Subject: Unmanned mist cannon vehicles

We run fire protection for a group of substations, oil depots and road tunnels. We want a wheeled, radio-controlled vehicle with a fan-driven mist cannon, so that nobody has to stand near live equipment or burning fuel. We need twelve a year. Our own workshop will maintain them, so parts must be easy to repair and replace. This is a mid-priced working machine: cost matters, but not more than getting home again.

It carries 1,700 L of water and 190 kg of foam concentrate and sprays 120 L/min at 16 bar, as water, mist or foam. Mist should reach 30 m in still air. The cannon turns 90° to each side and tilts from 10° down to 45° up. With a supply hose connected, it must keep spraying for four hours.

It drives at 10 km/h and must get through 20 km, also where smoke would choke an engine. Filled, it climbs 7 % steadily and 25 % briefly, holds on that slope without power, and survives driving off a 100 mm kerb. A lost radio link, the remote or a button on the vehicle must stop everything. If it fails, we drag it out with a pull of 25 kN.

Our sheds and transporter allow 5.8 m length, 2.5 m width, 2.5 m height and 5.5 t filled. We fill through a DN65 fire coupling at up to 4 bar, and crews do forget open hydrants. Should it need charging, our sheds have 80 V chargers with a pilot contact.

It stands outdoors all year, frost included. People will climb onto the roof (1,200 N anywhere, and on each step of the way up) and tread on any lower surface that invites a foot (1,000 N).

## Design

**What the numbers ask for**

I estimate 3.0 t empty. With 1,700 kg of water and 190 kg of concentrate that makes 4.9 t, or 48 kN. For axles and springs I allow another quarter tonne of growth: about 3.6 t behind and 1.55 t in front.

Two energy demands pull apart. Travel is modest: solid tyres at 2.5 % rolling resistance need 1.2 kN, or 0.33 kWh/km. Spraying is heavy and lasts for hours. A hydraulic fan of 16 kW takes about 20 kW of oil power, and 120 L/min at 16 bar is 3.2 kW in the water, perhaps 6 kW at the pump. Four hours of that is over 100 kWh, far too much battery. One diesel for everything would be simpler, but an engine that chokes in smoke would then strand the vehicle. So a battery drives the wheels and a 48 kW diesel works the fire side. An 80 V, 150 Ah pack holds 12 kWh, or 0.6 kWh/km over 20 km, which leaves nearly half for losses and controls.

**Where the weight and the cannon go**

The water tank is centred 170 mm behind the rear axle. Its changing load therefore falls wholly on the driven wheels, and the steering feels much the same full or empty. The battery hangs low between the frame rails.

A cannon on the roof would see over everything, but the turret rises about 1.4 m above its deck. On a roof at 2.05 m it would stand near 3.5 m, against 2.5 m allowed. It goes on a low front deck at 600 mm, where the box behind it doesn't hinder 90° to either side.

**Getting there, and stopping**

Skid steering would save the front axle. On dry concrete, though, all four tyres slide as it turns on the spot. At a friction of 0.7, with 48 kN shared evenly over a 2.53 m wheelbase and a 1.74 m track, that takes about 14 kN forward on one side and 14 kN back on the other. I choose a steered front axle and one driven rear axle.

A 15 kW motor through 25:1 gives 1,170 N m at the two wheels, or 5.1 kN at a radius of 229 mm. That is 10.6 % of the weight, and about 8 % after rolling resistance. The peak of 3,560 N m gives 15.5 kN, or about 30 %. Spring-applied brakes of 4,000 N m hold 17.5 kN, while a 25 % slope pulls with 11.6 kN.

The front wheels roll free as they steer, so scrubbing takes about 0.7 × 15.2 kN × 71 mm = 760 N m, and rolling adds 60. The actuator gives 840 N m rated and 1,250 at peak. The peak covers that; the rated torque passes by only 2 %, on a guessed friction, so how long it may push at a standstill must be worked out. It runs on 24 V, because the vehicle travels with its engine off. Shock valves let it yield when a wheel is struck.

Both axles hang on leaf springs with dampers. A bump stop is met after 21 mm and is hard 40 mm later; straight ahead, a tyre has 75 mm to its arch liner. A steered tyre swings under the liner's inner edge, so that edge is cut back from 230 mm deep to 150 mm at the crown.

**Moving the mist**

The fan has nine blades, 532 mm across, in a 538 mm duct. If 70 % of 16 kW reaches the air, it leaves the 356 mm mouth at about 57 m/s. A free jet of that size still moves at roughly 4 m/s after 30 m. Twenty nozzles of 6 L/min stand round the mouth. An electric fan motor would need a generator and put something like 100 kg on the barrel; the hydraulic one weighs under 20 kg.

Air and water push back with about 500 N. At 45°, that and a 130 kg barrel 0.43 m above its pivot ask for about 600 N m. The 40/25 mm tilt cylinder gives 900 N m rated, and 1,250 from 12 kN of pull on 104 mm. Load-holding valves lock it. The welded cheeks and lugs won't line up perfectly, so the 35 mm tilt pins run in spherical bearings.

Pan uses a bought worm slewing drive, 61:1 and self-locking, with 1,800 N m. The barrel lies on the pan axis, so its thrust hardly turns it. What matters is the drive's 145 mm bore, which lets a rotary union bring up water, oil and signals. Fixed hoses would have to twist through 180°.

**Tanks that forgive the crew**

The water tank is 3 mm stainless with baffles and ribs. It can't take hydrant pressure, so a 180 mm spill pipe inside it carries a forgotten fill down under the vehicle. A thin outside overflow tells first. The turret feed falls to an automatic drain valve under the union; the pump has its own cock.

**Making twelve a year**

No press tool or mould pays at this volume. Frame and body are sawn box section, S355 where axles, turret and tow loads enter and S235 elsewhere. Plates are laser-cut and folded, round skins rolled, cones spun, pins turned. Water and foam tanks and the water pipes are 304; the oil and fuel tanks are S235. The roof is aluminium, to save weight up high. Thin walls carry rivet or clinch nuts, because sheet is too thin to tap. Kingpin and bush bores are cut after welding. Every cut sheet edge is broken by about 0.3 mm before painting or fitting, because hands reach past it. The control board is lacquered, all but its plugs, because the cabinet's gasket alone won't keep out damp.

Drive axle, motor, pack, engine, pumps, valves, slewing drive, shutter curtains and lamps are bought.

The tow lug sits mid-bumper, between stays 916 mm apart. 25 kN bends the 70 × 80 × 6 box to about 180 MPa, half the yield of S355. On the deck, 1,000 N at the very edge, 624 mm from the rail, gives about 80 MPa in one 50 × 50 × 3 outrigger, a third of even S235's yield. A rung sees about 40 MPa, where even welded 6063 keeps 65.

**Lines, assembly, service**

The traction motor moves with the axle, so its leads bow out 60 mm sideways. The fan's two DN16 hoses run from the barrel's underside to elbows behind the union. The welded body drops onto the chassis and is bolted through six frame mounts, and through four more once the water tank stands on it. Tanks, engine and pumps are craned in before the roof goes on. Then come deck, front and rear panels, ladder, side panels with the shutters, roof and turret. Later, the battery comes down on six bolts, and the rear half of the turret's fixed ring slides back to free the pan motor.

**Check against the brief**

- Size: met within 5.8 × 2.5 × 2.5 m, about 5.21 m with the cannon lowered, 2.29 m from a corner camera to the diesel cap, 2.25 m at the ladder.
- Mass: 4.9 t filled by estimate; to be weighed.
- Water: met by calculation. The tank holds about 1,745 L to the spill pipe's rim, and settles at about 1,708 L at the thin overflow. About 97 L of that lies below the outlet. A tank 25 mm shorter would hold 43 L less, and miss by 2 %.
- Foam: met by calculation. 190 kg is 184 L at 1.035 kg/L, and about 9 L more stays below the outlet. The tank holds 203 L to its lid, which leaves 10 L to expand. If it were 80 mm lower, the 184 L alone would fill it.
- 120 L/min at 16 bar: missed on paper, and to be tested. The pump is rated for exactly that, so losses in union and hoses leave the nozzles a little short. A stronger pump must make up for them, once they are worked out, but stay below the foam pump's 20 bar. Throw of 30 m: to be tested. Water, mist and foam all leave by the mist nozzles; if trials show too little foam, the ring needs foaming ones.
- Pan and tilt: met, ±90° and −10° to +45°.
- Four hours: met for fuel, on paper; whether the 45 kW radiator sheds the heat of engine and oil isn't shown, and has to be calculated. About 85 L of usable diesel at 13 to 14 L/h lasts six hours. Nothing regulates the fill, though: its hand valve has to be set near 120 L/min, and any surplus spills under the vehicle. A float valve at the riser's end must take over.
- Speed and climbing: met by calculation, 10 km/h, 8 % and 30 %. The 25 % also takes a rear grip of about 0.35, to be tested in the wet. Holding on 25 %: the brakes are strong enough, but nose-down the rear wheels need a grip of about 0.4, which wet ground may not give: missed there. The front wheels need spring-applied brakes too, open while it steers: with 800 N m for the pair, or 3.5 kN, a grip of about 0.3 is enough. Dragging it on the level with all brakes on then takes 17.5 + 3.5 + 1.2 = 22.2 kN of the 25; that, and room for the brakes inside the rims, must still be checked. Range of 20 km: to be tested.
- Kerb: to be tested. I expect the rear axle to rise about 60 mm, almost to its hard stop. If it strikes, the springs must be stiffer.
- Towing and rungs: met by hand sums. Deck: met at the outriggers; its front corners hang on ledge and skin alone, to be tested, and braced if they sag. The bumper's end sees about 17 MPa under the same foot: met. The turret's ring top still needs its sum.
- Roof: to be tested. 1,200 N mid-beam gives about 33 MPa, and this alloy keeps only about 65 MPa beside a weld. I counted no help from the sheet. That is why the beams are 60 mm deep: at 40 mm they would see 57 MPa, too thin a margin. The sheet between them and the 2 mm hatch lid are still to be calculated.
- Stopping: met by remote, link loss and four buttons, at the front, at the rear and on both sides. An overrun valve would let the fan spin on, so its motor has a brake valve. By estimate, 50 N m stop 0.1 kg m² from 3,000 rpm, or 314 rad/s, in about 0.6 s.
- Forgotten hydrant: the spill pipe is meant for 30 L/s; to be tested.
- Frost: met when drained, missed when filled. The turret feed empties itself; tank, pump and fill riser are drained by hand, and nothing heats a full tank. To stand filled, the tank, the pump and the hose between them need lagging and a heater on an outside supply, its power to be worked out. The riser enters above the water, so it can still be drained after each fill. The battery mustn't charge below 0 °C and has no heater: it needs one too.
- Interfaces: DN65 and 80 V with pilot, met.
- Repair: the machinery is bolted in, but a crane reaches engine and tanks only with the roof off; to be timed.
- Price: not costed; quotes must come before release.

Another weak spot: the shutters' spring balance needs proving on the first vehicle.

**Next**

The model below doesn't have these changes yet.

1. Front brakes: release waits, as people could be hurt.
2. Pump and heaters: sized first, and release waits for them too.
3. Float valve: chosen for 4 bar and 120 L/min.

design.py (build123d, millimetres) builds the pieces and their assembly, and ends with product, the parts list, where each made piece names the folder of its shop programs. Its other words: bodies: what moves as one, the first standing still; joins: how the copies of a body hold; joints: a tree, each at 0 in the pose drawn; stops: copies that meet at the end of a range; loops: pins that close a linkage; couples: gears, screws, belts and cables; rolls: how it runs on the floor; cables: drawn only; order: each copy with the way it comes from, and how far; show: about six seconds of the product at work; along: threaded on before the wire is fixed; bends: pressed aside as the other moves; yearly: how many are made in a year; spec: the ratings, loads, sizes and flows of such a product; drives: what moves each axis; tools: tool points with their payload; unit: two parts of one bought reducer or screw. Part 1 of 7:

FILE: design.py
"""Unmanned wheeled firefighting vehicle with a pan-tilt mist turbine. x runs rearward from the front wall, y to the vehicle's right."""

import contextlib
import math

from build123d import *


SIDES = (-1, 1)  # left, right. The right side repeats the left but for vent, diesel filler and front stop button

# Body. Sections are (width, height, wall).
LENGTH, HALF = 3500, 1080
SKIRT_Z, DECK_Z, EAVES_Z = 210, 600, 1990
SKIN = 2
SILL, TOP_RAIL, POST, CORNER_POST, STRUT = (50, 50, 3), (50, 60, 3), (90, 40, 3), (70, 70, 3), (30, 30, 3)
SILL_TOP, RAIL_FOOT = DECK_Z + SILL[1], EAVES_Z - TOP_RAIL[1]
WALL_Z = (SILL_TOP + RAIL_FOOT) / 2
SCREW_ROWS = (WALL_Z - 625, WALL_Z, WALL_Z + 625)
SIDE_POSTS, REAR_POST_Y = (901, 1703, 2175, 2850), 480
POST_HOLE, CORNER_HOLE, PANEL_EDGE, PANEL_HEIGHT = 30, 55, 11, 1296
SIDE_BAYS = list(zip((CORNER_HOLE, *(x + POST_HOLE for x in SIDE_POSTS)), (*(x - POST_HOLE for x in SIDE_POSTS), LENGTH - CORNER_HOLE)))
SHUTTER_BAYS, PANEL_BAYS = SIDE_BAYS[:2], SIDE_BAYS[2:]
SHUTTERS = {-1: SHUTTER_BAYS, 1: SHUTTER_BAYS[:1]}  # the right narrow bay lets the radiator's air out
EDGE_Y = HALF - CORNER_HOLE
FRONT_BAYS = [(-EDGE_Y, -POST_HOLE), (POST_HOLE, EDGE_Y)]
REAR_BAYS = [(-EDGE_Y, -REAR_POST_Y - POST_HOLE), (POST_HOLE - REAR_POST_Y, REAR_POST_Y - POST_HOLE), (REAR_POST_Y + POST_HOLE, EDGE_Y)]
CAP_Z, CAP_SCREW_Z, CAP_HOLES, CAP_WIDTH, CAP_SKIN = (1920, 2070), 1972, (18, 48), 62, 3
FLOOR, FLOOR_X = 4, (72, 1050, 2075)
FLOOR_Z = SILL_TOP + FLOOR
FLOOR_BEARERS, TANK_BEARERS, PLAIN_BEARERS = (100, 600, 1450), (2160, 3240), (1050, 1900, 2700)

# Roof
ROOF_TUBE, ROOF_JOINTS, ROOF_SCREW = (40, 60, 2), (4, 1168, 2332, LENGTH - 4), 300
ROOF_SKIN, ROOF_BEAM, ROOF_BEAMS = 3, (80, 60, 4), (392, 780, 1168, 1556, 1944, 2332, 2720, 3260)  # the roof carries a person anywhere
ROOF_Z = EAVES_Z + ROOF_TUBE[1]
ROOF_TOP = ROOF_Z + ROOF_SKIN
ROOF_SCREWS = [x for a, b in zip(ROOF_JOINTS, ROOF_JOINTS[1:]) for x in (a + ROOF_SCREW, b - ROOF_SCREW)]
ROOF_SCREW_Y = HALF - ROOF_TUBE[0] / 2
HATCH_AT, HATCH, HATCH_HOLES = (2990, -540), (470, 480, 70), (340, 510)
TRIMMERS = (-822, -258, 66, 390, 714)  # between the last two beams: they frame the hatch, and carry the way to it from the ladder
VENT_AT, VENT_HOLES, LEAD_INSET = (2395, -916), 70, 66
EXHAUST_AT, EXHAUST_HOLE, EXHAUST_HOLES = (1400, -490), 90, 120

# Nose, deck and skirts
NOSE_X, NOSE_R, NOSE_SEAM, NOSE_SKIN = -1080, 450, 540, 3
LEDGE, LEDGE_WIDTH, DECK, DECK_GAP, DECK_SCREW_INSET, DECK_RIB_X = 6, 60, 4, 3, 35, -310
OUTRIGGER, OUTRIGGER_X, DECK_RIB_SCREWS = (50, 50, 3), (-28, DECK_RIB_X), (840, 585)  # they carry the deck beside the rails
ARCH_R, FRONT_ARCH, REAR_ARCH, LINER = 270, 344, 335, (325, 230)
LINER_CROWN, LINER_SLANT = 150, 18  # a liner's depth at its crown, and the slant of its inner edge
ARCH_STAY, ARCH_STAY_X, ARCH_STAY_Z = (44, 8), 336, (505, 240)  # from a rail down to a front arch's corner
WHEELBASE = 2530
SKIRT_SEAMS = (FRONT_ARCH, 759, 1709, WHEELBASE - REAR_ARCH, WHEELBASE + REAR_ARCH, LENGTH - 3)
SKIRT_BAYS = list(zip(SKIRT_SEAMS, SKIRT_SEAMS[1:]))
SKIRT_SCREW, SKIRT_SCREW_INSET, SERVICE_INSET, SERVICE_ROWS = 100, 32, 20, (235, 578)
TAIL_BAY = (470, HALF - 2)
DISH, DISH_Z, DISH_HOLES, SOCKET_Z, SOCKET_HOLES = (150, 95), 503, 130, 510, 52
COVER_PLATE_X, COVER_PLATE, COVER_PLATE_HOLES, DECK_CATCH_HOLES = -285, (165, 400), (140, 370), 100
NOSE_LATCH_Z, NOSE_LATCH_HOLES = 395, 84
FRONT_STOP, SIDE_STOP, REAR_STOP = (930, 1500), (3160, 1200), (-200, 1500)  # stop buttons beside the turret (y, z), on both side walls (x, z) and on the rear wall (y, z)
VENT_SLOT, VENT_PITCH, VENT_SLOTS = (130, 16), (140, 22), (4, 31)

# Shutters
GUIDE = [(-20, 0), (15, 0), (15, -40), (23, -40), (23, -26), (34, -26), (34, -23), (19, -23), (19, -9), (33, -9), (33, -6), (19, -6), (19, 3), (-20, 3)]  # the slats run between its two lips
GUIDE_SEAL = [(19, -12), (34, -12), (34, -5), (19, -5), (19, -6), (33, -6), (33, -9), (19, -9)]  # round the outer lip
HEADER = [(3, -10), (6, -10), (6, 34), (10, 34), (10, 37), (6, 40), (0, 40), (0, 15.5), (3, 15.5)]
GUIDE_EDGE, GUIDE_WEB, CURTAIN_FACE, SLAT, SLAT_THICK, BOTTOM_RAIL = 20, 19, -12.2, 30, 10.3, 105
RAIL_FACE, SHUTTER_BUFFER, BUFFER_INSET, HEADER_SCREW_Z = -3.2, (70, 14, 22), 72, 1940
HEADER_SCREWS = {-1: (463, 901, 1302), 1: (463,)}
TOP_SEAL, SILL_TRIM, TAPE = (12, 25), (2, 30), 1
GUIDE_RIB, ROLLER_DEPTH, ROLLER_SCREWS = 23, -33, (490, 540)
GUIDE_BEVEL = 60  # a guide's top is sawn aslant: its back lip ends under the idler, and the slats pass over it
IDLER, IDLER_Z, ROLLER, ROLLER_OUT, ROLLER_Z = 60, 1885, 110, -170, 1860  # the full roll is 140 across
BAR, BAR_Z, BAR_OUT, BAR_SCREW_Z = 16, 682, 28, 718
BAR_BRACKETS, BAR_HOLES, BAR_PIVOT, BAR_SWING = ((-310, 0, 310), (-275, 275)), 47, 37, 45

# Lamps and antennas
LAMP, LAMP_HOLES, LAMP_Z, WHITE_LAMP_Y, AMBER_LAMP_Y, WORK_LAMP_X = (155, 88, 22), 90, 1890, 747, 922, 3350
TAIL_LAMP, TAIL_LAMP_HOLES, TAIL_LAMP_Z = (310, 112, 14), 200, 512
ANTENNA_Y, ANTENNA_Z, ANTENNA_OUT, ANTENNA_HOLES, ANTENNA_DROP, ANTENNA_ENTRY_Z = (-860, -985), 1032, 35, 36, 17, 672
CAMERA, CAMERA_INSET, CAMERA_DIP = (80, 66, 26), 30, 10
JUNCTION_Y, JUNCTION_HOLES = -300, 186

# Fill riser, overflow and turret feed. Tubes are (diameter, wall).
RISER, RISER_AT, RISER_Z, RISER_BEND = (65, 3), (3560, -580), (1070, 1885), 100
OVERFLOW, OVERFLOW_AT, OVERFLOW_Z, OVERFLOW_BEND = (22, 2), (3535, -715), (995, 1850), 45
STRAP, STRAP_ROWS, CLAMP_REACH = (30, 8), (1097, 1427), 14
STRAP_X = LENGTH + SKIN + STRAP[1]
RISER_COVER, RISER_COVER_Y, RISER_COVER_Z, RISER_COVER_HOLES = (215, 140, 112), -637.5, 1867, 255
VALVE_Z, VALVE_SOCKET, COUPLING_DROP = 990, (35, 57), 132
FEED, FEED_BEND, FEED_START, FEED_END, FEED_Z, FEED_CLAMP_X = (45, 3), 55, (215, -478), (-85, -300, 610), 735, (140, 195)

# Pipe threads to ISO 228 (diameter, pitch), and the tubes that carry them: (tube, thread, its length, plain length)
G_QUARTER, G_THREE_EIGHTHS, G_THREE_QUARTER, G_ONE_AND_QUARTER, G_TWO = (13.16, 1.337), (16.66, 1.337), (26.44, 1.814), (41.91, 2.309), (59.61, 2.309)
TANK_NIPPLE, RING_NIPPLE = ((28, 4.5), G_THREE_QUARTER, 16, 20), ((28, 4.5), G_THREE_QUARTER, 16, 24)
FEED_NIPPLE, RISER_NIPPLE = ((45, 6), G_ONE_AND_QUARTER, 20, 20), ((65, 8), G_TWO, 24, 20)
SUCTION_NIPPLE = RISER_NIPPLE  # 1 m/s at the oil pump's 117 L/min
FEED_FITTING, RING_FITTING = (G_ONE_AND_QUARTER, 15, 50, 75, 30), (G_THREE_QUARTER, 12, 32, 60, 17)  # crimped, with union nuts: thread, its depth, across flats, length, bore

# Ladder
LADDER_RAIL, FOLD_RAIL, RUNG, RUNG_PITCH = (50, 25, 3), (40, 25, 3), (30, 30, 2), 275
LADDER_X, LADDER_Y, LADDER_WIDTH, LADDER_Z, FIRST_RUNG = 3640, 845, 302, (735, 2250), 755
FOLD_X, FOLD_Z, FOLD_TOP, FOLD_RANGE = 3694, 905, 1615, 173
LADDER_TOP_Z, LADDER_BAND, LADDER_BOLTS, LADDER_HOLES, LADDER_BUFFER_Z, CLIP = 1962, 45, 24, 170, 790, 1.2

# Frame
RAIL, RAIL_Y, RAIL_TOP, RAIL_X = (60, 120, 5), 420, 590, (-1050, 3440)
RAIL_Z, RAIL_UNDER, RAIL_INSIDE, RAIL_OUTSIDE = RAIL_TOP - RAIL[1] / 2, RAIL_TOP - RAIL[1], RAIL_Y - RAIL[0] / 2, RAIL_Y + RAIL[0] / 2
CROSS_MEMBERS, TURRET_MEMBER, REAR_MEMBER = (480, 1720, 2980), 135, (60, 80, 5)
MOUNT_Y = 485
BUMPER, BUMPER_AT, BUMPER_HALF, BUMPER_BOLTS = (70, 80, 6), (3540, 345), 1042, (3060, 3120, 3340, 3400)  # wall and bolts bear 25 kN on the tow lug
TOW_EYE, TOW_LUG = (-77, -62), 15
SHIM = 3  # tray and bumper stays clear the rails by this much a side; shims fill the gaps that the welded frame leaves
TRAY_X, TRAY_Z, TRAY_BOLTS, TRAY_WAY_Z, TRAY_HALF = (600, 1600), 250, (680, 1120, 1560), 390, RAIL_INSIDE - SHIM
CHARGE_AT = (1480, -280)
PACK_X, PACK_HOLES, INVERTER_X, INVERTER_HOLES = 980, (560, 690), 1480, (160, 290)

# Wheels and axles
WHEEL_R, WHEEL_WIDTH, FRONT_FACE, REAR_FACE, DISC, WHEEL_CIRCLE, WHEEL_BOLTS = 229, 200, 818, 858, 12, 160, 6
BEAM, BEAM_HALF, KINGPIN_Y, FORK = (80, 100, 6), 590, 680, 25
KNUCKLE, STUB_FACE, STUB_SEAT, TIE_ROD = (80, 93), 35, (30, 8), 28
STUB_FLANGE, STUB_CIRCLE, STUB_ROOT = (98, 13), 76, 3
ARM, ARM_PIN, ARM_Z, ACTUATOR_Y, EYE = 20, (150, 42), 190, 60, 24.5
ARM_GAP, LINK_PIN = 25, 20  # each link eye lies between two arms
LOCK_STOP = (58, 97)  # from and to, along an arm's flank
ARM_LEVELS = (ARM_Z, ARM_Z + ARM + ARM_GAP)
LINK_Z, TIE_HALF, ROD_END = ARM_Z + ARM + ARM_GAP / 2, KINGPIN_Y - ARM_PIN[1], 50
INNER_BEARING, OUTER_BEARING, SEAL_AT, HUB_SPAN = (40, 68, 19, 37), (30, 55, 17, 100), 28, (27, 128)  # 32008 X and 32006 X: bore, outside, width, place on the stub
SPRING_HALF, LEAF, EYE_Z, HANGER_INSIDE, HANGER_SLEEVE, U_BOLT = 450, 12, 425, 82, (25, 4), (49, 36.1)
SPRING_PACK, SPRING_PLATE = 5 * LEAF, (2 * U_BOLT[0] + 38, 2 * U_BOLT[1] + 38, 10)
SPRING_TOP = WHEEL_R + BEAM[1] / 2 + SPRING_PACK
BUMP_STOP, BUMP_SEAT, BUMP_STUD = (80, 80), 20, 18  # met after 21 of bump, and hard 40 later; a tyre has 75 to its liner
DAMPER_FOOT_Z, DAMPER_LEAN, DAMPER_EYE, DAMPER_EAR, DAMPER_STUD = 315, 170, 50, 15, 30  # the dampers lean rearward, inside the rails
DAMPER_Y = RAIL_Y - SPRING_PLATE[1] / 2 - DAMPER_EAR  # where both eyes are seated
MOTOR_FACE, MOTOR_CIRCLE, MOTOR_LENGTH, MOTOR_RISE = 315, 250, 440, 12  # the axle's nose points up, to keep the motor off the ground
MOTOR_SLACK = 60  # the motor's leads bow out sideways by this much, and follow the axle as it springs
STEER_RANGE, STEER_STROKE = (-28.7, 35), (-70, 100)  # of the left wheel; the right one mirrors it. The inner wheel's arms meet their stops before the stroke ends

# Pins and bushes of the kingpins and the tilt axis
PIN, PIN_PLAY, PIN_HEAD, PIN_CIRCLE, BUSH = 35, 0.04, (70, 8), 54, (42, 40, 3)
BUSH_PRESS, LUG_BORE, MAGNET = 0.08, 40, (16, 10)
TILT_BEARING = (55, 47, 20, 25)  # GE 35, ISO 12240-1: outside, sphere, widths of the outer and the inner ring
BOSS, BOSS_SPIGOT, BOSS_FLANGE, BOSS_CIRCLE = (76, 40), 70, (112, 10), 92

# Turret
PAN_X, PAD, PAD_R = -810, 20, 200
SLEW_HEIGHT, SLEW_BORE, SLEW_INNER, SLEW_OUTER, WORM_AT, WORM_HALF, WORM_BOLTS = 108, 145, 175, 270, (197, 52), 157, 80  # 61:1 worm slewing drive
SLEW_Z = RAIL_TOP + PAD
TABLE_Z, TABLE, TABLE_R = SLEW_Z + SLEW_HEIGHT, 12, 325
TABLE_TOP, DECK_TOP = TABLE_Z + TABLE, RAIL_TOP + LEDGE + DECK
RING_R, RING_Z, RING_BORE, RING_BOLTS, RING_BOLT_R = 378, (604, 707), 320, (-130, -100, 100, 130), 290
STOP, STOP_ANGLE, STOP_R, STOP_Z, BASE_BORE, BASE_GAP = 15, 78, 272, 680, 262, 68
PAN_LINES_Y, PAN_GREASE_Y = (-222, 195), 75
RING_SKIN, RING_SEAM, RING_STRAP, RING_STRAP_ANGLE, RING_SCREW_Z = 3, 0.2, (18, 635, 50), 89, (648, 692)  # seam: degrees; strap: width, lower end, reach over the top
RING_LAP, RING_LAP_ANGLE, STOP_TOP = 6, 15, 704
LAP_R = RING_R - RING_SKIN - RING_LAP
TILT_Z, CHEEK_Y, CHEEK, COVER_Y = 1145, 230, 12, 295
COVER_HALF, COVER_KNEE, COVER_ARCH, COVER_LEAN, COVER_SKIN = 127, 930, 100, 6.5, 3
COVER_SCREW_ROWS = (750, 890, 990, 1150)
HOUSING_X, HOUSING_NOSE, HOUSING_END, HOUSING_Z, HOUSING_SLOPE, HOUSING = -305, 70, (-129, 226), 835, 35, 4
CYLINDER_FOOT, CYLINDER_EYE = (-170, 795), (-223, 140)
CLEVIS, TAPPED_CLEVIS, CLEVIS_HALF = 10, 20, 12.5
UNION_SCREWS, UNION_HEAD, UNION_STEM, UNION_HOLES = (174, 100), (930, 1020), 88, 108
UNION_SPIGOT, UNION_RACE, STEM_FOOT, STEM_WATER_Z = (130, 8), (100, 10), 300, 332
TORQUE_PLATE, TORQUE_Z, TORQUE_PIN = 6, 460, (25, 30)
PAN_RANGE, TILT_RANGE, TILT_DRAWN = (-90, 90), (-10, 45), 12

# Barrel: places along its axis count rearward from the tilt axis, angles from underneath
DUCT_Z, DRUM_R, DUCT_WALL, DRUM_X = 432, 272, 3, (-190, 280)
CONE = [(178, 0), (198, 0), (DRUM_R - DUCT_WALL, 302)]
BELL = [(DRUM_R - DUCT_WALL, 0), (274, 0), (290, 55), (311, 55)]
COWL_R, COWL_X = 308, -425
COWL_NOSE = [(244, 0), (256, 0), (COWL_R - DUCT_WALL, 120)]
COWL_EDGE = [(330, -268), (260, -268), (152, -245), (34, -180), (-39, -115), (-82, -30), (-92, 90), (-102, 240), (-135, 290), (-190, 313), (-260, 322), (-330, 322)]
COWL_POSTS, COWL_POST_X, COWL_BOSSES, COWL_BOSS_X, SPACER = (-105, -31, 31, 105), -380, (-112, 112), 0, 16
HOOD_ANGLE, HOOD_X, HOOD_HOLES, HOOD_SPREAD, HOOD_LAMP_HOLES = 87, -320, 110, 13.5, 70
SIGHT_X, SIGHT_HOLES, SIGHT_LEAD_X, SIGHT_DIP = -305, 70, -225, 17
LUG, LUG_HALF, LUG_Y, SADDLE, SADDLE_Z = 12, 95, CHEEK_Y - 5, 10, 104
LUG_SLOT, GUSSET, GUSSET_X, GUSSET_TOP = (-8, 182), 8, 50, 350
RIB, RIB_DEPTH, RIB_ANGLE, RIB_X = 6, (27, 6), 36, (-250, -163)  # two ribs spread the cylinder's force round cone and drum: depth at middle and tips, inner faces
PORT_X, PORT_Y, PORT_REACH = -122, 55, 286
FAN_HEAD, HUB_WINDOWS = (46, 154), ((-64, -20, 46), (-11, 11, 32), (20, 64, 46))  # the motor's port head; windows from, to, long
BONDED_SEAL, PORT_SEAL, DRAIN_SEAL = 2, (35, 4), (24, 3.5)  # thickness, and the rings for G3/4 and G3/8
TUBE_SEAT = FAN_HEAD[0] / 2 + BONDED_SEAL
PORT_TUBE, DRAIN_TUBE = ((40, 12), G_THREE_QUARTER, 16, PORT_REACH - TUBE_SEAT), ((25, 8), G_THREE_EIGHTHS, 12, PORT_REACH - TUBE_SEAT)
PORT_FLATS, DRAIN_FLATS, FLATS_LENGTH, PORT_RUN_OUT = 36, 22, 12, 6
HOSE_FITTING, DRAIN_FITTING = (G_THREE_QUARTER, 16, 36, 60, 14), (G_THREE_EIGHTHS, 12, 22, 50, 6)  # crimped, with ISO 1179 studs: thread, its length, across flats, length, bore
HOSE_ELBOW, DRAIN_ELBOW, ELBOW_NUT = (90, 55, 80), (45, 22, 50), 10  # at the hoses' lower ends: degrees, leg of the union nut, leg of the ferrule
UNION_PORTS, UNION_DRAIN, UNION_STUD, ELBOW_LEAN = (190, 75, 865), (50, -50), 14, 55  # the studs that take them, and the ferrules' lean toward the tilt axis
HUB, HUB_X, VANES, VANE_X, FAN_X, FAN_CIRCLE, BLADES = (180, 4), (-160, 130), 7, (-70, 120), (175, 240), 140, 9
TIP_GAP, BLADE_EDGE = 3, 1  # between blades and drum, and the radius of the blades' edges
HUB_CAP = [(5, 0), (28, 0), (HUB[0] / 2 - 2, 100)]
GUARD_X, GUARD_BORE, GUARD_MESH, GUARD_LUG = -184, 92, 40, (24, 20, 8)  # no opening is wider than the mesh
GUARD_ANGLES = (-144, -72, 72, 144)
GRILLE_CIRCLE, GRILLE_SCREWS = 607, 6
MANIFOLD, MANIFOLD_R, NOZZLES, TAB, TAB_SCREW_R, TAB_ANGLE, INLET_ANGLE, INLET_LEAN = (28, 28, 4), 225, 20, 4, 186, 54, 45, 20
CONE_X = DRUM_X[0] - CONE[-1][1]
MANIFOLD_X = CONE_X - DUCT_WALL - TAB - MANIFOLD[1] / 2
GRILLE_X = DRUM_X[1] + DUCT_WALL + BELL[-1][1]

# Tanks and machinery
TANK_X, TANK, TANK_WALL, SKID = 2700, (1025, 1520, 1260), 3, (60, 40, 3)
TANK_Z = SILL_TOP + SKID[1]
TANK_LIP = 8
TANK_END = TANK[0] / 2 - TANK_LIP
BAFFLE_Y, BAFFLE_TAB, BAFFLE_TABS, DRAIN_AT = 253, 120, (-370, -110, 190, 450), (2300, -650)
TANK_RIB, TANK_RIBS = (50, 3), BAFFLE_TABS[:3]
MANHOLE_AT, MANHOLE, MANHOLE_CIRCLE, MANHOLE_RING = (2978, -533), 380, 410, (434, 12)
FILLER_RING, SENSOR_BOSS = (104, 8), (30, 10)
SPILL_PIPE, SPILL_Z = (180, 2), (470, 1865)  # it takes the whole fill, 30 L/s, down under the vehicle; the thin overflow tells first
SPILL_AT = (2835, BAFFLE_Y - (TANK_WALL + SPILL_PIPE[0]) / 2)  # a long baffle steadies it
OUTLET_AT, LEVEL_AT, BREATHER_Z = (-660, 785), (-400, 730), 1880
OUTLET_FLANGE, OUTLET_CIRCLE, VALVE_FLANGE = (165, 20), 125, 18  # DN50 PN16 to EN 1092-1, four M16
FOAM_AT, FOAM_TANK, FUEL_AT, FUEL_TANK = (1890, -135), (300, 850, 860), (1890, 650), (300, 620, 540)
OIL_AT, OIL_TANK, OIL_LEVEL, OIL_BAFFLE = (350, 650), (300, 720, 670), 600, 400  # 120 L, a minute and a half of the working flow
OIL_SUCTION, OIL_RETURN, OIL_SENDER, OIL_DRAIN = (-185, 65), (0, 200), (0, -200), (80, 190)  # in the end wall, twice in the lid, in the bottom
DIP_PIPE, DIP_LENGTH, GLASS_BOSS, GLASS_THREAD = (45, 3), 520, (40, 10), (20, 1.5)
TANK_FOOT, TANK_FOOT_INSET, NIPPLE_Z, FILLER_HOLES = (360, 50, 8), 60, 50, 84
FILL_OFFSET, FILL_HOLE, DIESEL_Z, DIESEL_HOLES = (-60, 230), 44, 1530, 104
FOAM_FILL, FUEL_FILL = ((x + FILL_OFFSET[0], y + FILL_OFFSET[1]) for x, y in (FOAM_AT, FUEL_AT))
FOAM_PUMP_AT, FOAM_PUMP_HOLES = (1440, -690), (214, 124)
ENGINE_X, CRANK_Z, FLYWHEEL_Y, ENGINE_FEET, MOUNT_HEIGHT = 1250, 900, -230, [(x, y) for x in (-240, 240) for y in (-130, 380)], 45
PUMP_HOLES = 146  # SAE B two-bolt flange
SILENCER_AT, EXHAUST_PORT, SILENCER_HOLES, SILENCER_FLANGE, GASKET = (330, 470), (240, 175, 345), (80, 60), (110, 90, 10), 1.5
HEAD_END, SILENCER_STAY, HEAD_SCREWS, LUG_SCREWS = -90, 6, [(-60, 320), (80, 320)], [(310, 372), (350, 372)]
RADIATOR_Y, RADIATOR_HOLES, COOLING_FAN, COOLING_FAN_Z = 680, (560, 200), 480, 170
AIR_DUCT, AIR_DUCT_Z, AIR_DUCT_HOLES = (580, 700, HALF - RADIATOR_Y - 62), 372, (608, 600)
LOOM_AT, LOOM_ARM = (-850, 1750), (34, 4)
WATER_PUMP_AT, WATER_PUMP_HOLES = (660, FEED_START[1], 820), [(x, y) for x in (-96, 96) for y in (90, 330)]
VALVES_AT, VALVE_HOLES, STARTER_AT, STARTER_HOLES = (660, 90), (200, 310), (780, 650), (210, 200)
HOSE_WELL, HOSE_WELL_AT, FLOOR_WAYS = (150, 420), (330, 60), ((1590, 130), (915, 880), (670, -690), (1752, -960))  # 80 V, starter cables, the water pump's drain, the sump's
SUMP_PORT, SUMP_COCK_AT, SUMP_COCK_HOLES, COCK_BRACKET = (125, 0, -200), (-985, 380), 64, 8
CABINET, CABINET_AT, CABINET_FEET, ISOLATOR = (460, 500, 160), (340, -820), (380, 90), 20
BOARD, BOARD_AT, BOARD_HOLES = (160, 100, 1.6), (-100, 30), (150, 90)
BOARD_PLUGS = {"supply": (60, -38), "coils": (0, 40), "radio": (-68, 10), "bus": (-68, -18), "stop": (60, -24), "sensors": (68, 4)}
MODULE_HOLES, MODULES_AT, CONNECTOR_Z, CONNECTOR_HOLES, SOCKETS = 150, {"Converter": (-100, -150), "Fuse box": (110, -150), "Radio": (110, 30)}, 195, 420, 13

CLINCH, RIVET_NUT = 6.4, {5: 7, 6: 9, 8: 11, 10: 13, 12: 16}  # holes for M5 clinch nuts and for blind rivet nuts
SLEEVE, ROOF_SLEEVE = (20, 3), (14, 3)  # crush sleeves
COARSE_M6 = 7  # ISO 273 coarse, for long rows of screws
CLEAR = {3: 3.4, 4: 4.5, 5: 5.5, 6: 6.6, 8: 9, 10: 11, 12: 13.5, 16: 17.5}
PITCH = {3: 0.5, 4: 0.7, 5: 0.8, 6: 1, 8: 1.25, 10: 1.5, 12: 1.75, 16: 2}
X, Y, Z = Vector(1, 0, 0), Vector(0, 1, 0), Vector(0, 0, 1)
CUT = Mode.SUBTRACT


# ---------------------------------------------------------------- features

def sin(angle):
    return math.sin(math.radians(angle))


def cos(angle):
    return math.cos(math.radians(angle))


def middle(span):
    return (span[0] + span[1]) / 2


def width(span):
    return span[1] - span[0]


def grid(across, along, at=(0, 0)):
    """Four points at these spacings, or two if a spacing is 0."""
    return [(at[0] + u, at[1] + v) for u in sorted({-across / 2, across / 2}) for v in sorted({-along / 2, along / 2})]


def circle(diameter, count, start=0, at=(0, 0)):
    return [(at[0] + diameter / 2 * cos(start + 360 * k / count), at[1] + diameter / 2 * sin(start + 360 * k / count)) for k in range(count)]


def block(x, y, z, mode=Mode.ADD, corner=0, along=Axis.Z):
    """A box over three spans, with its edges along one axis rounded."""
    box = Solid.make_box(width(x), width(y), width(z), Plane((x[0], y[0], z[0])))
    add(box.fillet(corner, box.edges().filter_by(along)) if corner else box, mode=mode)


def rod(diameter, start, end, mode=Mode.ADD):
    way = Vector(end) - Vector(start)
    add(Solid.make_cylinder(diameter / 2, way.length, Plane(start, z_dir=way)), mode=mode)


def holes(diameter, points, way, depth):
    """Holes that start at these points."""
    add([Solid.make_cylinder(diameter / 2, depth, Plane(Vector(p), z_dir=way)) for p in points], mode=CUT)


NUTS = {}  # each piece's rivet nuts: (thread, point on its face, way in)


def fixings(d, points, way):
    return [(d, Vector(p), way) for p in points]


def nut_holes(name, wall):
    add([Solid.make_cylinder(RIVET_NUT[d] / 2, wall, Plane(point, z_dir=way)) for d, point, way in NUTS[name]], mode=CUT)


def punch(diameter, points):
    """Round holes in the open sketch."""
    with Locations(*points):
        Circle(diameter / 2, mode=CUT)


def outline(points, *rounds):
    """A polygon; rounds are (radius, numbers of corners)."""
    with BuildSketch() as sketch:
        Polygon(*points, align=None)
        for radius, corners in rounds:
            fillet([sketch.vertices().sort_by_distance(Vector(points[k]))[0] for k in corners], radius)
    return sketch.sketch


def beside(points, gap):
    """The polyline that runs this far to the left of another."""
    normals = [Z.cross(Vector(b) - Vector(a)).normalized() for a, b in zip(points, points[1:])]
    return [tuple(Vector(p) + (m + n) * gap / (1 + m.dot(n)))[:2] for p, m, n in zip(points, [normals[0], *normals], [*normals, normals[-1]])]


def folded(points, thick, radius):
    """Section of a folded sheet: the metal lies left of the points. radius is inside, one for all bends or one for each."""
    rounds, last = [], 2 * len(points) - 1
    for k, r in enumerate(radius if isinstance(radius, list) else [radius] * (len(points) - 2), 1):
        left = (Vector(points[k]) - Vector(points[k - 1])).cross(Vector(points[k + 1]) - Vector(points[k])).Z > 0
        rounds += [(r + thick * left, [k]), (r + thick * (not left), [last - k])]
    return outline([*points, *beside(points, thick)[::-1]], *rounds)


def box_section(across, high, wall):
    with BuildSketch() as sketch:
        RectangleRounded(across, high, 1.5 * wall)
        RectangleRounded(across - 2 * wall, high - 2 * wall, 0.5 * wall, mode=CUT)
    return sketch.sketch


def tube_section(diameter, wall):
    with BuildSketch() as sketch:
        Circle(diameter / 2)
        Circle(diameter / 2 - wall, mode=CUT)
    return sketch.sketch


def turned(points, *rounds, mode=Mode.ADD):
    """A body of revolution about Z from points (radius, z)."""
    revolve(Plane.XZ * outline(points, *rounds), Axis.Z, mode=mode)


def spun(mandrel, thick):
    """A spun shell that lies on the mandrel's points (radius, z)."""
    revolve(Plane.XZ * folded(mandrel[::-1], thick, 2 * thick), Axis.Z)


def box_tube(section, length, nuts=None, standing=False):
    """About its middle, or standing on z = 0. nuts: the piece whose rivet nuts it takes."""
    with BuildPart() as part:
        extrude(box_section(*section), length if standing else length / 2, both=not standing)
        if nuts:
            nut_holes(nuts, section[2])
    return part.part


def flat(sketch, thick):
    with BuildPart() as part:
        extrude(sketch, thick, dir=Z)
    return part.part


def bent_tube(section, corners, radius):
    with BuildPart() as part:
        with BuildLine() as path:
            FilletPolyline(*corners, radius=radius)
        sweep(Plane(corners[0], z_dir=Vector(corners[1]) - Vector(corners[0])) * section, path.line)
    return part.part


def thread_relief(thread):
    """Diameter and width of the groove that a thread runs out in."""
    d, pitch = thread
    return round(d - 1.4 * pitch, 1), math.ceil(1.5 * pitch)


def threaded_tube(tube, thread, run, plain):
    """A tube with a male thread above its shoulder at z = 0."""
    outside, bore, r, (root, wide) = tube[0] / 2, tube[0] / 2 - tube[1], thread[0] / 2, thread_relief(thread)
    turned([(bore, -plain), (outside, -plain), (outside, 0), (root / 2, 0), (root / 2, wide), (r, wide), (r, run - 1), (r - 1, run), (bore, run)])


def make_threaded_nipple(nipple):
    """Its plain end is welded on."""
    with BuildPart() as part:
        threaded_tube(*nipple)
    return part.part


# ---------------------------------------------------------------- standard parts

HEXAGON = {6: (10, 4, 5.2), 8: (13, 5.3, 6.8), 10: (16, 6.4, 8.4), 12: (18, 7.5, 10.8), 16: (24, 10, 14.8)}  # across flats, head, nut
CAP_HEAD = {5: (8.5, 4), 6: (10, 5), 8: (13, 6), 10: (16, 8), 12: (18, 10), 16: (24, 14)}  # diameter, key
BUTTON_HEAD = {3: (5.7, 1.65, 2), 5: (9.5, 2.75, 3), 6: (10.5, 3.3, 4), 8: (14, 4.4, 5)}  # diameter, height, key


def hexagon(across, z, mode=Mode.ADD):
    with BuildSketch(Plane.XY.offset(z[0])) as sketch:
        RegularPolygon(across / 2, 6, major_radius=False)
    extrude(sketch.sketch, width(z), mode=mode)


def standard(name):
    """The order name of a screw or nut."""
    kind, _, size = name.split(",")[0].split()
    return {"Hex": "ISO4017", "Cap": "ISO4762", "Button": "ISO7380", "Lock": "ISO7040"}[kind] + " " + size


def make_screw(name):
    """An ISO 4017, 4762 or 7380 screw by its name."""
    kind, size = name.split(" M")
    d, length = map(int, size.split("x"))
    with BuildPart() as part:
        rod(d, (0, 0, -length), (0, 0, 0))
        if kind == "ISO4017":
            hexagon(HEXAGON[d][0], (0, HEXAGON[d][1]))
        elif kind == "ISO4762":
            rod(CAP_HEAD[d][0], (0, 0, 0), (0, 0, d))
            hexagon(CAP_HEAD[d][1], (0.45 * d, d), CUT)
        else:
            across, high, key = BUTTON_HEAD[d]
            turned([(0, 0), (across / 2, 0), (across / 2, 0.15 * high), (0.42 * across, 0.55 * high), (0.24 * across, high), (0, high)])
            hexagon(key, (0.4 * high, high), CUT)
    return part.part


def make_lock_nut(d):
    """ISO 7040."""
    across, _, high = HEXAGON[d]
    with BuildPart() as part:
        hexagon(across, (0, high))
        rod(0.9 * across, (0, 0, high), (0, 0, high + 0.3 * d))
        holes(d, [(0, 0)], Z, 2 * d)
    return part.part


def make_clinch_nut():
    with BuildPart() as part:
        turned([(2.5, -0.9), (CLINCH / 2, -0.9), (CLINCH / 2, 0), (4.35, 0), (4.35, 2), (2.5, 2)])
    return part.part


def make_rivet_nut(d):
    """It lies flush with its piece's face at z = 0. Its first half is the plain shank, so each screw goes right through."""
    with BuildPart() as part:
        extrude(tube_section(RIVET_NUT[d], (RIVET_NUT[d] - d) / 2), -2 * d)
        holes(d + 0.6, [(0, 0)], -Z, d)
    return part.part


def make_rail_sleeve():
    return flat(tube_section(*SLEEVE), RAIL[0])


def make_bearer_sleeve():
    return flat(tube_section(*SLEEVE), SILL[1])


def make_skid_sleeve():
    return flat(tube_section(*SLEEVE), SKID[1])


def make_roof_sleeve():
    return flat(tube_section(*ROOF_SLEEVE), ROOF_TUBE[1])


def make_hanger_sleeve():
    return flat(tube_section(*HANGER_SLEEVE), HANGER_INSIDE)


def make_grease_nipple():
    """DIN 71412, M6 x 1."""
    with BuildPart() as part:
        turned([(0, -6), (3, -6), (3, 3), (2.2, 6), (3.25, 8), (2.2, 10), (0, 10)])
        hexagon(7, (0, 3))
    return part.part


def make_shoulder_screw(shoulder, length, d, thread):
    """ISO 7379; the origin lies where the shoulder seats."""
    with BuildPart() as part:
        turned([(0, -thread), (d / 2, -thread), (d / 2, 0), (shoulder / 2 - 0.02, 0), (shoulder / 2 - 0.02, length), (0.75 * shoulder, length), (0.75 * shoulder, length + 0.7 * shoulder), (0, length + 0.7 * shoulder)])
        hexagon(shoulder / 2, (length + 0.25 * shoulder, length + 0.7 * shoulder), CUT)
    return part.part


def make_rubber_mount(diameter, high, d, stud):
    """A bobbin with a stud below and a tapped hole above."""
    with BuildPart() as part:
        turned([(0, -stud), (d / 2, -stud), (d / 2, 0), (diameter / 2, 0), (diameter / 2, high), (0, high)])
        holes(d, [(0, 0, high)], -Z, 0.5 * high)
    return part.part


def make_hose_fitting(thread, length, flats, long, bore, nut=False):
    """Crimped on its hose, with a stud or a union nut. The origin lies on the sealing face."""
    with BuildPart() as part:
        hexagon(flats, (-length * nut, 12))
        turned([(0, 12), (0.36 * flats, 12), (0.36 * flats, 16), (flats / 2, 18), (flats / 2, long - 2), (flats / 2 - 2, long), (0, long)])
        rod(thread[0], (0, 0, -length), (0, 0, 0), CUT if nut else Mode.ADD)
        holes(bore, [(0, 0, -length)], Z, length + long)
    return part.part


def elbow_end(angle, rise, reach):
    """Where the hose leaves an elbow, looking along it."""
    return Location((0, 0, rise), (0, angle, 0)) * Pos(0, 0, reach)


def make_hose_elbow(fitting, elbow):
    """Crimped on its hose, with a union nut on a 60 degree cone. The origin lies on the stud's end."""
    (thread, _, flats, _, bore), (_, rise, reach), end = fitting, elbow, elbow_end(*elbow)
    with BuildPart() as part:
        hexagon(flats, (-ELBOW_NUT, 8))
        holes(thread[0], [(0, 0)], -Z, ELBOW_NUT)
        holes(bore + 2, [(0, 0)], Z, 8)
        extrude(end * tube_section(flats, (flats - bore) / 2 - 1), -reach / 2)
        add(bent_tube(tube_section(bore + 6, 3), [(0, 0, 0), (0, 0, rise), (end * Pos(0, 0, -2)).position], 2 * bore + 4))
    return part.part


# ---------------------------------------------------------------- frame, but for bumper and tail plate

def make_frame_rail():
    with BuildPart() as part:
        extrude(box_section(*RAIL), width(RAIL_X) / 2, both=True)
        holes(SLEEVE[0], [(-RAIL[0] / 2, 0, x - middle(RAIL_X)) for x in TRAY_BOLTS + BUMPER_BOLTS], X, RAIL[0])
        holes(DAMPER_STUD, [(-RAIL[0] / 2, 0, x + DAMPER_LEAN - middle(RAIL_X)) for x in (0, WHEELBASE)], X, RAIL[0])
    return part.part


def make_cross_member():
    return box_tube(RAIL, 2 * RAIL_INSIDE)


def make_rear_member():
    return box_tube(REAR_MEMBER, 2 * TAIL_BAY[0] - 10)


def make_tail_plate():
    """Its origin lies at the middle of its upper edge."""
    with BuildPart() as part:
        with BuildSketch():
            Rectangle(2 * RAIL_INSIDE, 190, align=(Align.CENTER, Align.MAX))
            with Locations((0, -95)):
                RectangleRounded(290, 125, 8, mode=CUT)
        extrude(amount=4)
    return part.part


def make_turret_pad():
    with BuildPart() as part:
        with BuildSketch():
            Circle(PAD_R)
            punch(SLEW_BORE - 10, [(0, 0)])
            punch(CLEAR[16], circle(SLEW_INNER, 16)[1:])
        extrude(amount=PAD)
    return part.part


def make_body_mount():
    with BuildPart() as part:
        with BuildSketch():
            with Locations((0, (MOUNT_Y - RAIL_Y) / 2 + 4)):
                RectangleRounded(70, MOUNT_Y - RAIL_Y + 42, 6)
            punch(CLEAR[12], [(0, MOUNT_Y - RAIL_Y)])
        extrude(amount=DECK_Z - RAIL_TOP)
    return part.part


def make_spring_hanger():
    half, drop = HANGER_INSIDE / 2 + 6, RAIL_UNDER - EYE_Z
    with BuildPart() as part:
        extrude(Plane.YZ * folded([(half, -drop - 26), (half, 0), (-half, 0), (-half, -drop - 26)], 6, 10), 40, both=True)
        holes(16.5, [(0, -half, -drop)], Y, 2 * half)
    return part.part


TRAY_FLOOR = [(x - middle(TRAY_X), y, 4) for x, y in grid(*PACK_HOLES, (PACK_X, 0)) + grid(*INVERTER_HOLES, (INVERTER_X, 0)) + grid(MODULE_HOLES, 0, CHARGE_AT)]
NUTS["Battery tray"] = fixings(8, TRAY_FLOOR, -Z) + [nut for side in SIDES for nut in fixings(12, [(x - middle(TRAY_X), side * TRAY_HALF, RAIL_Z - TRAY_Z) for x in TRAY_BOLTS], -side * Y)]


def make_battery_tray():
    """It hangs on six bolts, and comes down with pack and inverter."""
    high = RAIL_Z - TRAY_Z + 25
    with BuildPart() as part:
        extrude(Plane.YZ * folded([(-TRAY_HALF, high), (-TRAY_HALF, 0), (TRAY_HALF, 0), (TRAY_HALF, high)], 4, 5), width(TRAY_X) / 2, both=True)
        nut_holes("Battery tray", 4)
        holes(30, grid(700, 400), Z, 4)  # drains
        holes(110, [(INVERTER_X - middle(TRAY_X), -TRAY_HALF, TRAY_WAY_Z - TRAY_Z)], Y, 4)  # cable way
    return part.part


def make_frame_shim():
    """Slid in from below, round its bolt."""
    with BuildPart() as part:
        with BuildSketch():
            with Locations((0, -25)):
                RectangleRounded(50, 94, 5)
            with Locations((0, 20)):
                SlotCenterToCenter(40, CLEAR[12], rotation=90, mode=CUT)
        extrude(amount=SHIM)
    return part.part


def make_bumper():
    return box_tube(BUMPER, 2 * BUMPER_HALF)


def make_bumper_cap():
    with BuildPart() as part:
        with BuildSketch():
            RectangleRounded(*BUMPER[:2], 1.5 * BUMPER[2])
        extrude(amount=3)
    return part.part


def make_bumper_stay():
    """Its origin lies at the middle of the bumper's inner face."""
    x, top, half = BUMPER_AT[0] - BUMPER[0] / 2, RAIL_Z - BUMPER_AT[1], BUMPER[1] / 2
    tip = BUMPER_BOLTS[0] - 30 - x
    with BuildPart() as part:
        with BuildSketch():
            add(outline([(0, -half), (0, half), (-70, half), (-70, top + 45), (tip, top + 45), (tip, top - 45), (-230, top - 75), (-110, -half)], (12, range(2, 8))))
            punch(CLEAR[12], [(bolt - x, top) for bolt in BUMPER_BOLTS])
        extrude(amount=10)
    return part.part


def make_tow_lug():
    """Its origin lies at the middle of the bumper's underside."""
    back, (x, z) = -BUMPER[0] / 2, TOW_EYE
    with BuildPart() as part:
        with BuildSketch():
            add(outline([(25, 0), (back, 0), (back, 70), (back - 20, 70), (x - 33, z + 20), (x - 33, z - 33), (x + 33, z - 33), (x + 33, z + 20)], (6, (3, 6)), (25, (4, 5, 7))))
            punch(30, [TOW_EYE])
        extrude(amount=TOW_LUG / 2, both=True)
    return part.part


# ---------------------------------------------------------------- nose and deck

def nose_outline(inset, rear=0):
    return outline([(rear, HALF - inset), (NOSE_X + inset, HALF - inset), (NOSE_X + inset, inset - HALF), (rear, inset - HALF)], (NOSE_R - inset, (1, 2)))


def deck_screws():
    edge, r = HALF - DECK_SCREW_INSET, NOSE_R - DECK_SCREW_INSET
    bow = [(NOSE_X + NOSE_R - r * sin(a), HALF - NOSE_R + r * cos(a)) for a in (0, 36, 72)]
    half = [(OUTRIGGER_X[0], edge), (-215, edge), (-425, edge), *bow, (NOSE_X + DECK_SCREW_INSET, 480), *((DECK_RIB_X, y) for y in DECK_RIB_SCREWS)]
    return [(x, side * y) for x, y in half for side in SIDES]


def make_deck_ledge():
    with BuildSketch() as windows:
        add(nose_outline(NOSE_SKIN + LEDGE_WIDTH, -50))
        with Locations(*grid(0, 2 * RAIL_Y)):
            Rectangle(-2 * NOSE_X, RAIL[0] - 20, mode=CUT)
        with Locations(*grid(0, HALF + RAIL_Y, (DECK_RIB_X, 0))):
            Rectangle(50, HALF - RAIL_Y, mode=CUT)
    with BuildPart() as part:
        with BuildSketch():
            add(nose_outline(NOSE_SKIN))
            add(windows.sketch, mode=CUT)
            punch(6, deck_screws())
        extrude(amount=LEDGE)
    return part.part


DECK_OVERHANG = HALF - NOSE_SKIN - RAIL_OUTSIDE


def make_outrigger():
    """Along z from the rail. Its holes clear the deck's screws, and drain it."""
    with BuildPart() as part:
        extrude(box_section(*OUTRIGGER), DECK_OVERHANG)
        holes(10, [(0, -OUTRIGGER[1] / 2, y - RAIL_OUTSIDE) for y in (HALF - DECK_SCREW_INSET, *DECK_RIB_SCREWS)], Y, OUTRIGGER[1])
    return part.part


def make_arch_stay():
    """x runs outward from the rail, y up."""
    half, drop = ARCH_STAY[0] / 2, width(ARCH_STAY_Z)
    with BuildPart() as part:
        extrude(outline([(0, -half), (DECK_OVERHANG, drop - half), (DECK_OVERHANG, drop + half), (0, half)]), ARCH_STAY[1] / 2, both=True)
    return part.part


RING_BOLTS_AT = [(RING_BOLT_R * cos(a), RING_BOLT_R * sin(a)) for a in RING_BOLTS]
NUTS["Deck"] = fixings(5, [(*p, DECK) for p in grid(*COVER_PLATE_HOLES, (COVER_PLATE_X, 0))], -Z)
NUTS["Nose panel"] = fixings(6, [(*p, NOSE_SKIN) for p in grid(0, NOSE_LATCH_HOLES, (0, NOSE_LATCH_Z - (DECK_Z + SKIRT_Z) / 2))], -Z)

def make_deck():
    with BuildPart() as part:
        with BuildSketch():
            add(nose_outline(NOSE_SKIN + DECK_GAP, -DECK_GAP))
            punch(COARSE_M6, deck_screws())
            punch(2 * PAD_R + 10, [(PAN_X, 0)])
            punch(60, [(PAN_X + WORM_AT[0], y) for y in PAN_LINES_Y])
            punch(CLEAR[8], [(PAN_X + x, y) for x, y in RING_BOLTS_AT])
            with Locations((COVER_PLATE_X, 0)):
                RectangleRounded(COVER_PLATE[0] - 50, COVER_PLATE[1] - 60, 15, mode=CUT)
            with Locations((FEED_END[0] + 12, FEED_END[1])):
                RectangleRounded(100, 80, 8, mode=CUT)
        extrude(amount=DECK)
        nut_holes("Deck", DECK)
    return part.part


def make_deck_plate():
    with BuildPart() as part:
        with BuildSketch():
            RectangleRounded(*COVER_PLATE, 5)
            punch(CLEAR[5], grid(*COVER_PLATE_HOLES))
            punch(CLINCH, grid(0, DECK_CATCH_HOLES))
        extrude(amount=SKIN)
    return part.part


def make_deck_catch():
    with BuildPart() as part:
        turned([(0, 0), (66, 0), (66, 4), (62, 9), (58, 9), (58, 3), (0, 3)])
        block((-42, 42), (-11, 11), (3, 17), corner=8)
        holes(CLEAR[5], grid(0, DECK_CATCH_HOLES), Z, 3)
    return part.part


def make_nose_panel():
    with BuildPart() as part:
        with BuildSketch():
            Rectangle(2 * NOSE_SEAM, DECK_Z - SKIRT_Z)
        extrude(amount=NOSE_SKIN)
        nut_holes("Nose panel", NOSE_SKIN)
    return part.part


def make_nose_latch():
    with BuildPart() as part:
        block((-34, 34), (-58, 58), (0, 5), corner=18)
        block((-20, 20), (-32, 32), (5, 22), corner=8, along=Axis.X)
        for y in (-24, 24):
            rod(20, (-28, y, 16), (28, y, 16))
        holes(CLEAR[6], grid(0, NOSE_LATCH_HOLES), Z, 5)
    return part.part


def make_nose_corner():
    with BuildPart() as part:
        extrude(folded([(NOSE_X, -NOSE_SEAM), (NOSE_X, -HALF), (-FRONT_ARCH, -HALF)], NOSE_SKIN, NOSE_R - NOSE_SKIN), (DECK_Z - SKIRT_Z) / 2, both=True)
    return part.part


def make_front_arch_panel():
    with BuildPart() as part:
        with BuildSketch():
            Rectangle(2 * FRONT_ARCH, DECK_Z - SKIRT_Z, align=(Align.CENTER, Align.MIN))
            Circle(ARCH_R, mode=CUT)
        extrude(amount=NOSE_SKIN)
    return part.part


def make_arch_liner():
    """Its inner edge is cut back toward the crown, where a steered tyre rises past it."""
    relief = Plane((0, LINER[0], -LINER_CROWN), z_dir=(0, -sin(LINER_SLANT), cos(LINER_SLANT)))
    skin = Face.extrude(Edge.make_circle(LINER[0], start_angle=0, end_angle=180), -Z * LINER[1]).split(relief)
    with BuildPart() as part:
        thicken(skin, -SKIN)
    return part.part


# ---------------------------------------------------------------- wheels, and axles and steering

def make_axle_beam():
    with BuildPart() as part:
        extrude(box_section(*BEAM), BEAM_HALF, both=True)
        holes(16.5, [(0, BEAM[1] / 2, side * RAIL_Y) for side in SIDES], -Y, BEAM[2])
    return part.part


def make_fork_plate():
    with BuildPart() as part:
        with BuildSketch():
            Circle(42)
            add(outline([(-42, 0), (42, 0), (28, 170), (-28, 170)]))
            punch(PIN, [(0, 0)])
            punch(6, circle(PIN_CIRCLE, 3, 90))
        extrude(amount=FORK)
        chamfer([edge for edge in part.edges().filter_by(GeomType.CIRCLE) if math.isclose(edge.radius, PIN / 2)], 1)
    return part.part


STUB_SCREWS = circle(STUB_CIRCLE, 4, 45)


def make_knuckle():
    side, high = KNUCKLE
    with BuildPart() as part:
        block((-side / 2, side / 2), (-STUB_FACE, side / 2), (-high / 2, high / 2))
        Hole(BUSH[0] / 2)
        chamfer(part.edges().filter_by(GeomType.CIRCLE), 1)
        holes(STUB_SEAT[0], [(0, -STUB_FACE)], Y, STUB_SEAT[1])
        holes(12, [(x, -STUB_FACE, z) for x, z in STUB_SCREWS], Y, 24)
        holes(6, [(0, side / 2)], -Y, side / 2)  # grease, into the room between the bushes
    return part.part


def make_stub_axle():
    """In one with its flange, which is centred by a pilot and screwed to the knuckle."""
    (inner, _, wide, shoulder), (outer, _, narrow, seat), (across, thick) = INNER_BEARING, OUTER_BEARING, STUB_FLANGE
    a, b, end, r = inner / 2 - 0.005, outer / 2 - 0.005, seat + narrow, across / 2
    with BuildPart() as part:
        turned([(0, -7), (14, -7), (14.95, -6), (14.95, 0), (r - 0.5, 0), (r, 0.5), (r, thick - 0.5), (r - 0.5, thick), (25, thick), (25, shoulder - 1), (24, shoulder), (a, shoulder), (a, shoulder + wide + 2),
                (b, seat - 8), (b, end - 1.5), (b - 0.5, end - 1), (12.5, end - 1), (12.5, end + 16), (11, end + 17.5), (0, end + 17.5)], (STUB_ROOT, [8]))
        holes(CLEAR[12], STUB_SCREWS, Z, thick)
    return part.part


ARM_FLANK = [(ARM_PIN[0] - 10, ARM_PIN[1] + 22), (KNUCKLE[0] / 2, 27)]  # the edge that looks inward


def make_steering_arm():
    x, y = ARM_PIN
    with BuildPart() as part:
        with BuildSketch():
            add(outline([(KNUCKLE[0] / 2, -27), (x + 10, y - 22), *ARM_FLANK]))
            with Locations(ARM_PIN):
                Circle(25)
            punch(LINK_PIN, [ARM_PIN])
        extrude(amount=ARM / 2, both=True)
    return part.part


def make_lock_stop():
    """Behind the beam, with its origin on the kingpin. At full lock an arm's flank lies on its slanted face."""
    tip, root = (Vector(p).rotate(Axis.Z, STEER_RANGE[1]) for p in ARM_FLANK)
    near, far = (root + (tip - root).normalized() * reach for reach in LOCK_STOP)
    with BuildPart() as part:
        extrude(outline([(BEAM[0] / 2, near.Y), (near.X, near.Y), (far.X, far.Y), (BEAM[0] / 2 + 8, far.Y + 50), (BEAM[0] / 2, far.Y + 50)]), ARM / 2, both=True)
    return part.part


def make_actuator_bracket():
    reach = ARM_PIN[0] - BEAM[0] / 2
    with BuildPart() as part:
        with BuildSketch():
            Circle(25)
            add(outline([(0, -25), (reach, -25), (reach, 110), (0, 25)]))
            punch(LINK_PIN, [(0, 0)])
        extrude(amount=ARM)
    return part.part


def headed_pin(*shank):
    """shank: points (radius, z) from under the head to the axis."""
    across, thick = PIN_HEAD
    with BuildPart() as part:
        turned([(0, -thick), (across / 2 - 1, -thick), (across / 2, 1 - thick), (across / 2, 0), *shank])
        holes(CLEAR[6], circle(PIN_CIRCLE, 3, 90), -Z, thick)
    return part.part


KINGPIN_LENGTH, TILT_PIN_LENGTH = BEAM[1] + 2 * FORK, LUG + CHEEK_Y - LUG_Y + BOSS[1] - 2


def make_kingpin():
    r = (PIN - PIN_PLAY) / 2
    return headed_pin((r, 0), (r, KINGPIN_LENGTH - 1), (r - 1, KINGPIN_LENGTH), (0, KINGPIN_LENGTH))


def make_bush():
    """Its bore closes by the interference as it is pressed in."""
    (outside, length, flange), bore = BUSH, (PIN + PIN_PLAY + BUSH_PRESS) / 2
    r = (outside + BUSH_PRESS) / 2
    with BuildPart() as part:
        turned([(bore + 0.5, -flange), (28, -flange), (28, 0), (r, 0), (r, length - 1), (r - 0.6, length), (bore + 0.5, length), (bore, length - 0.5), (bore, 0.5 - flange)])
    return part.part


def make_front_hub():
    (_, inner, wide, shoulder), (_, outer, _, seat), (back, front) = INNER_BEARING, OUTER_BEARING, HUB_SPAN
    face, inner, outer = FRONT_FACE - KINGPIN_Y - STUB_FACE, inner - 0.05, outer - 0.05  # P7 seats
    with BuildPart() as part:
        turned([(inner / 2 + 1, back), (45, back), (46, back + 1), (46, face - 26), (54, face - 18), (99, face - 18), (100, face - 17), (100, face - 1), (99, face), (49.9, face), (49.9, front - 1), (49, front),
                (outer / 2 + 1, front), (outer / 2, front - 1), (outer / 2, seat), (24.5, seat), (24.5, shoulder + wide + 5), (30.5, shoulder + wide + 2), (30.5, shoulder + wide), (inner / 2, shoulder + wide), (inner / 2, back + 1)])
        holes(16, [(*p, face) for p in circle(WHEEL_CIRCLE, WHEEL_BOLTS)], -Z, 18)
    return part.part


def make_bearing_ring(bearing, cup):
    """Cone with its rollers, or cup, of a taper roller bearing whose wide end lies at z = 0."""
    bore, outside, wide, _ = bearing
    large, small = outside / 2 - 2, outside / 2 - 5.5
    with BuildPart() as part:
        if cup:
            turned([(large + 0.05, 4), (outside / 2, 4), (outside / 2, wide - 0.5), (outside / 2 - 0.5, wide), (small + 0.05, wide)])
        else:
            turned([(bore / 2 + 0.6, 0), (bore / 2 + 6, 0), (bore / 2 + 6, 2), (large, 4), (small + 0.2, wide - 0.86), (bore / 2, wide - 0.86), (bore / 2, 0.6)])
    return part.part


def make_hub_seal():
    with BuildPart() as part:
        turned([(25, 0), (INNER_BEARING[1] / 2, 0), (INNER_BEARING[1] / 2, 8), (31, 8), (31, 3), (28, 3), (27, 6), (25, 6)])
    return part.part


def make_hub_washer():
    return flat(tube_section(44, 9.5), 4)


def make_hub_nut():
    with BuildPart() as part:
        extrude(tube_section(38, 6.5), 9)
        with PolarLocations(19, 4):
            Box(4, 5, 20, mode=CUT)
    return part.part
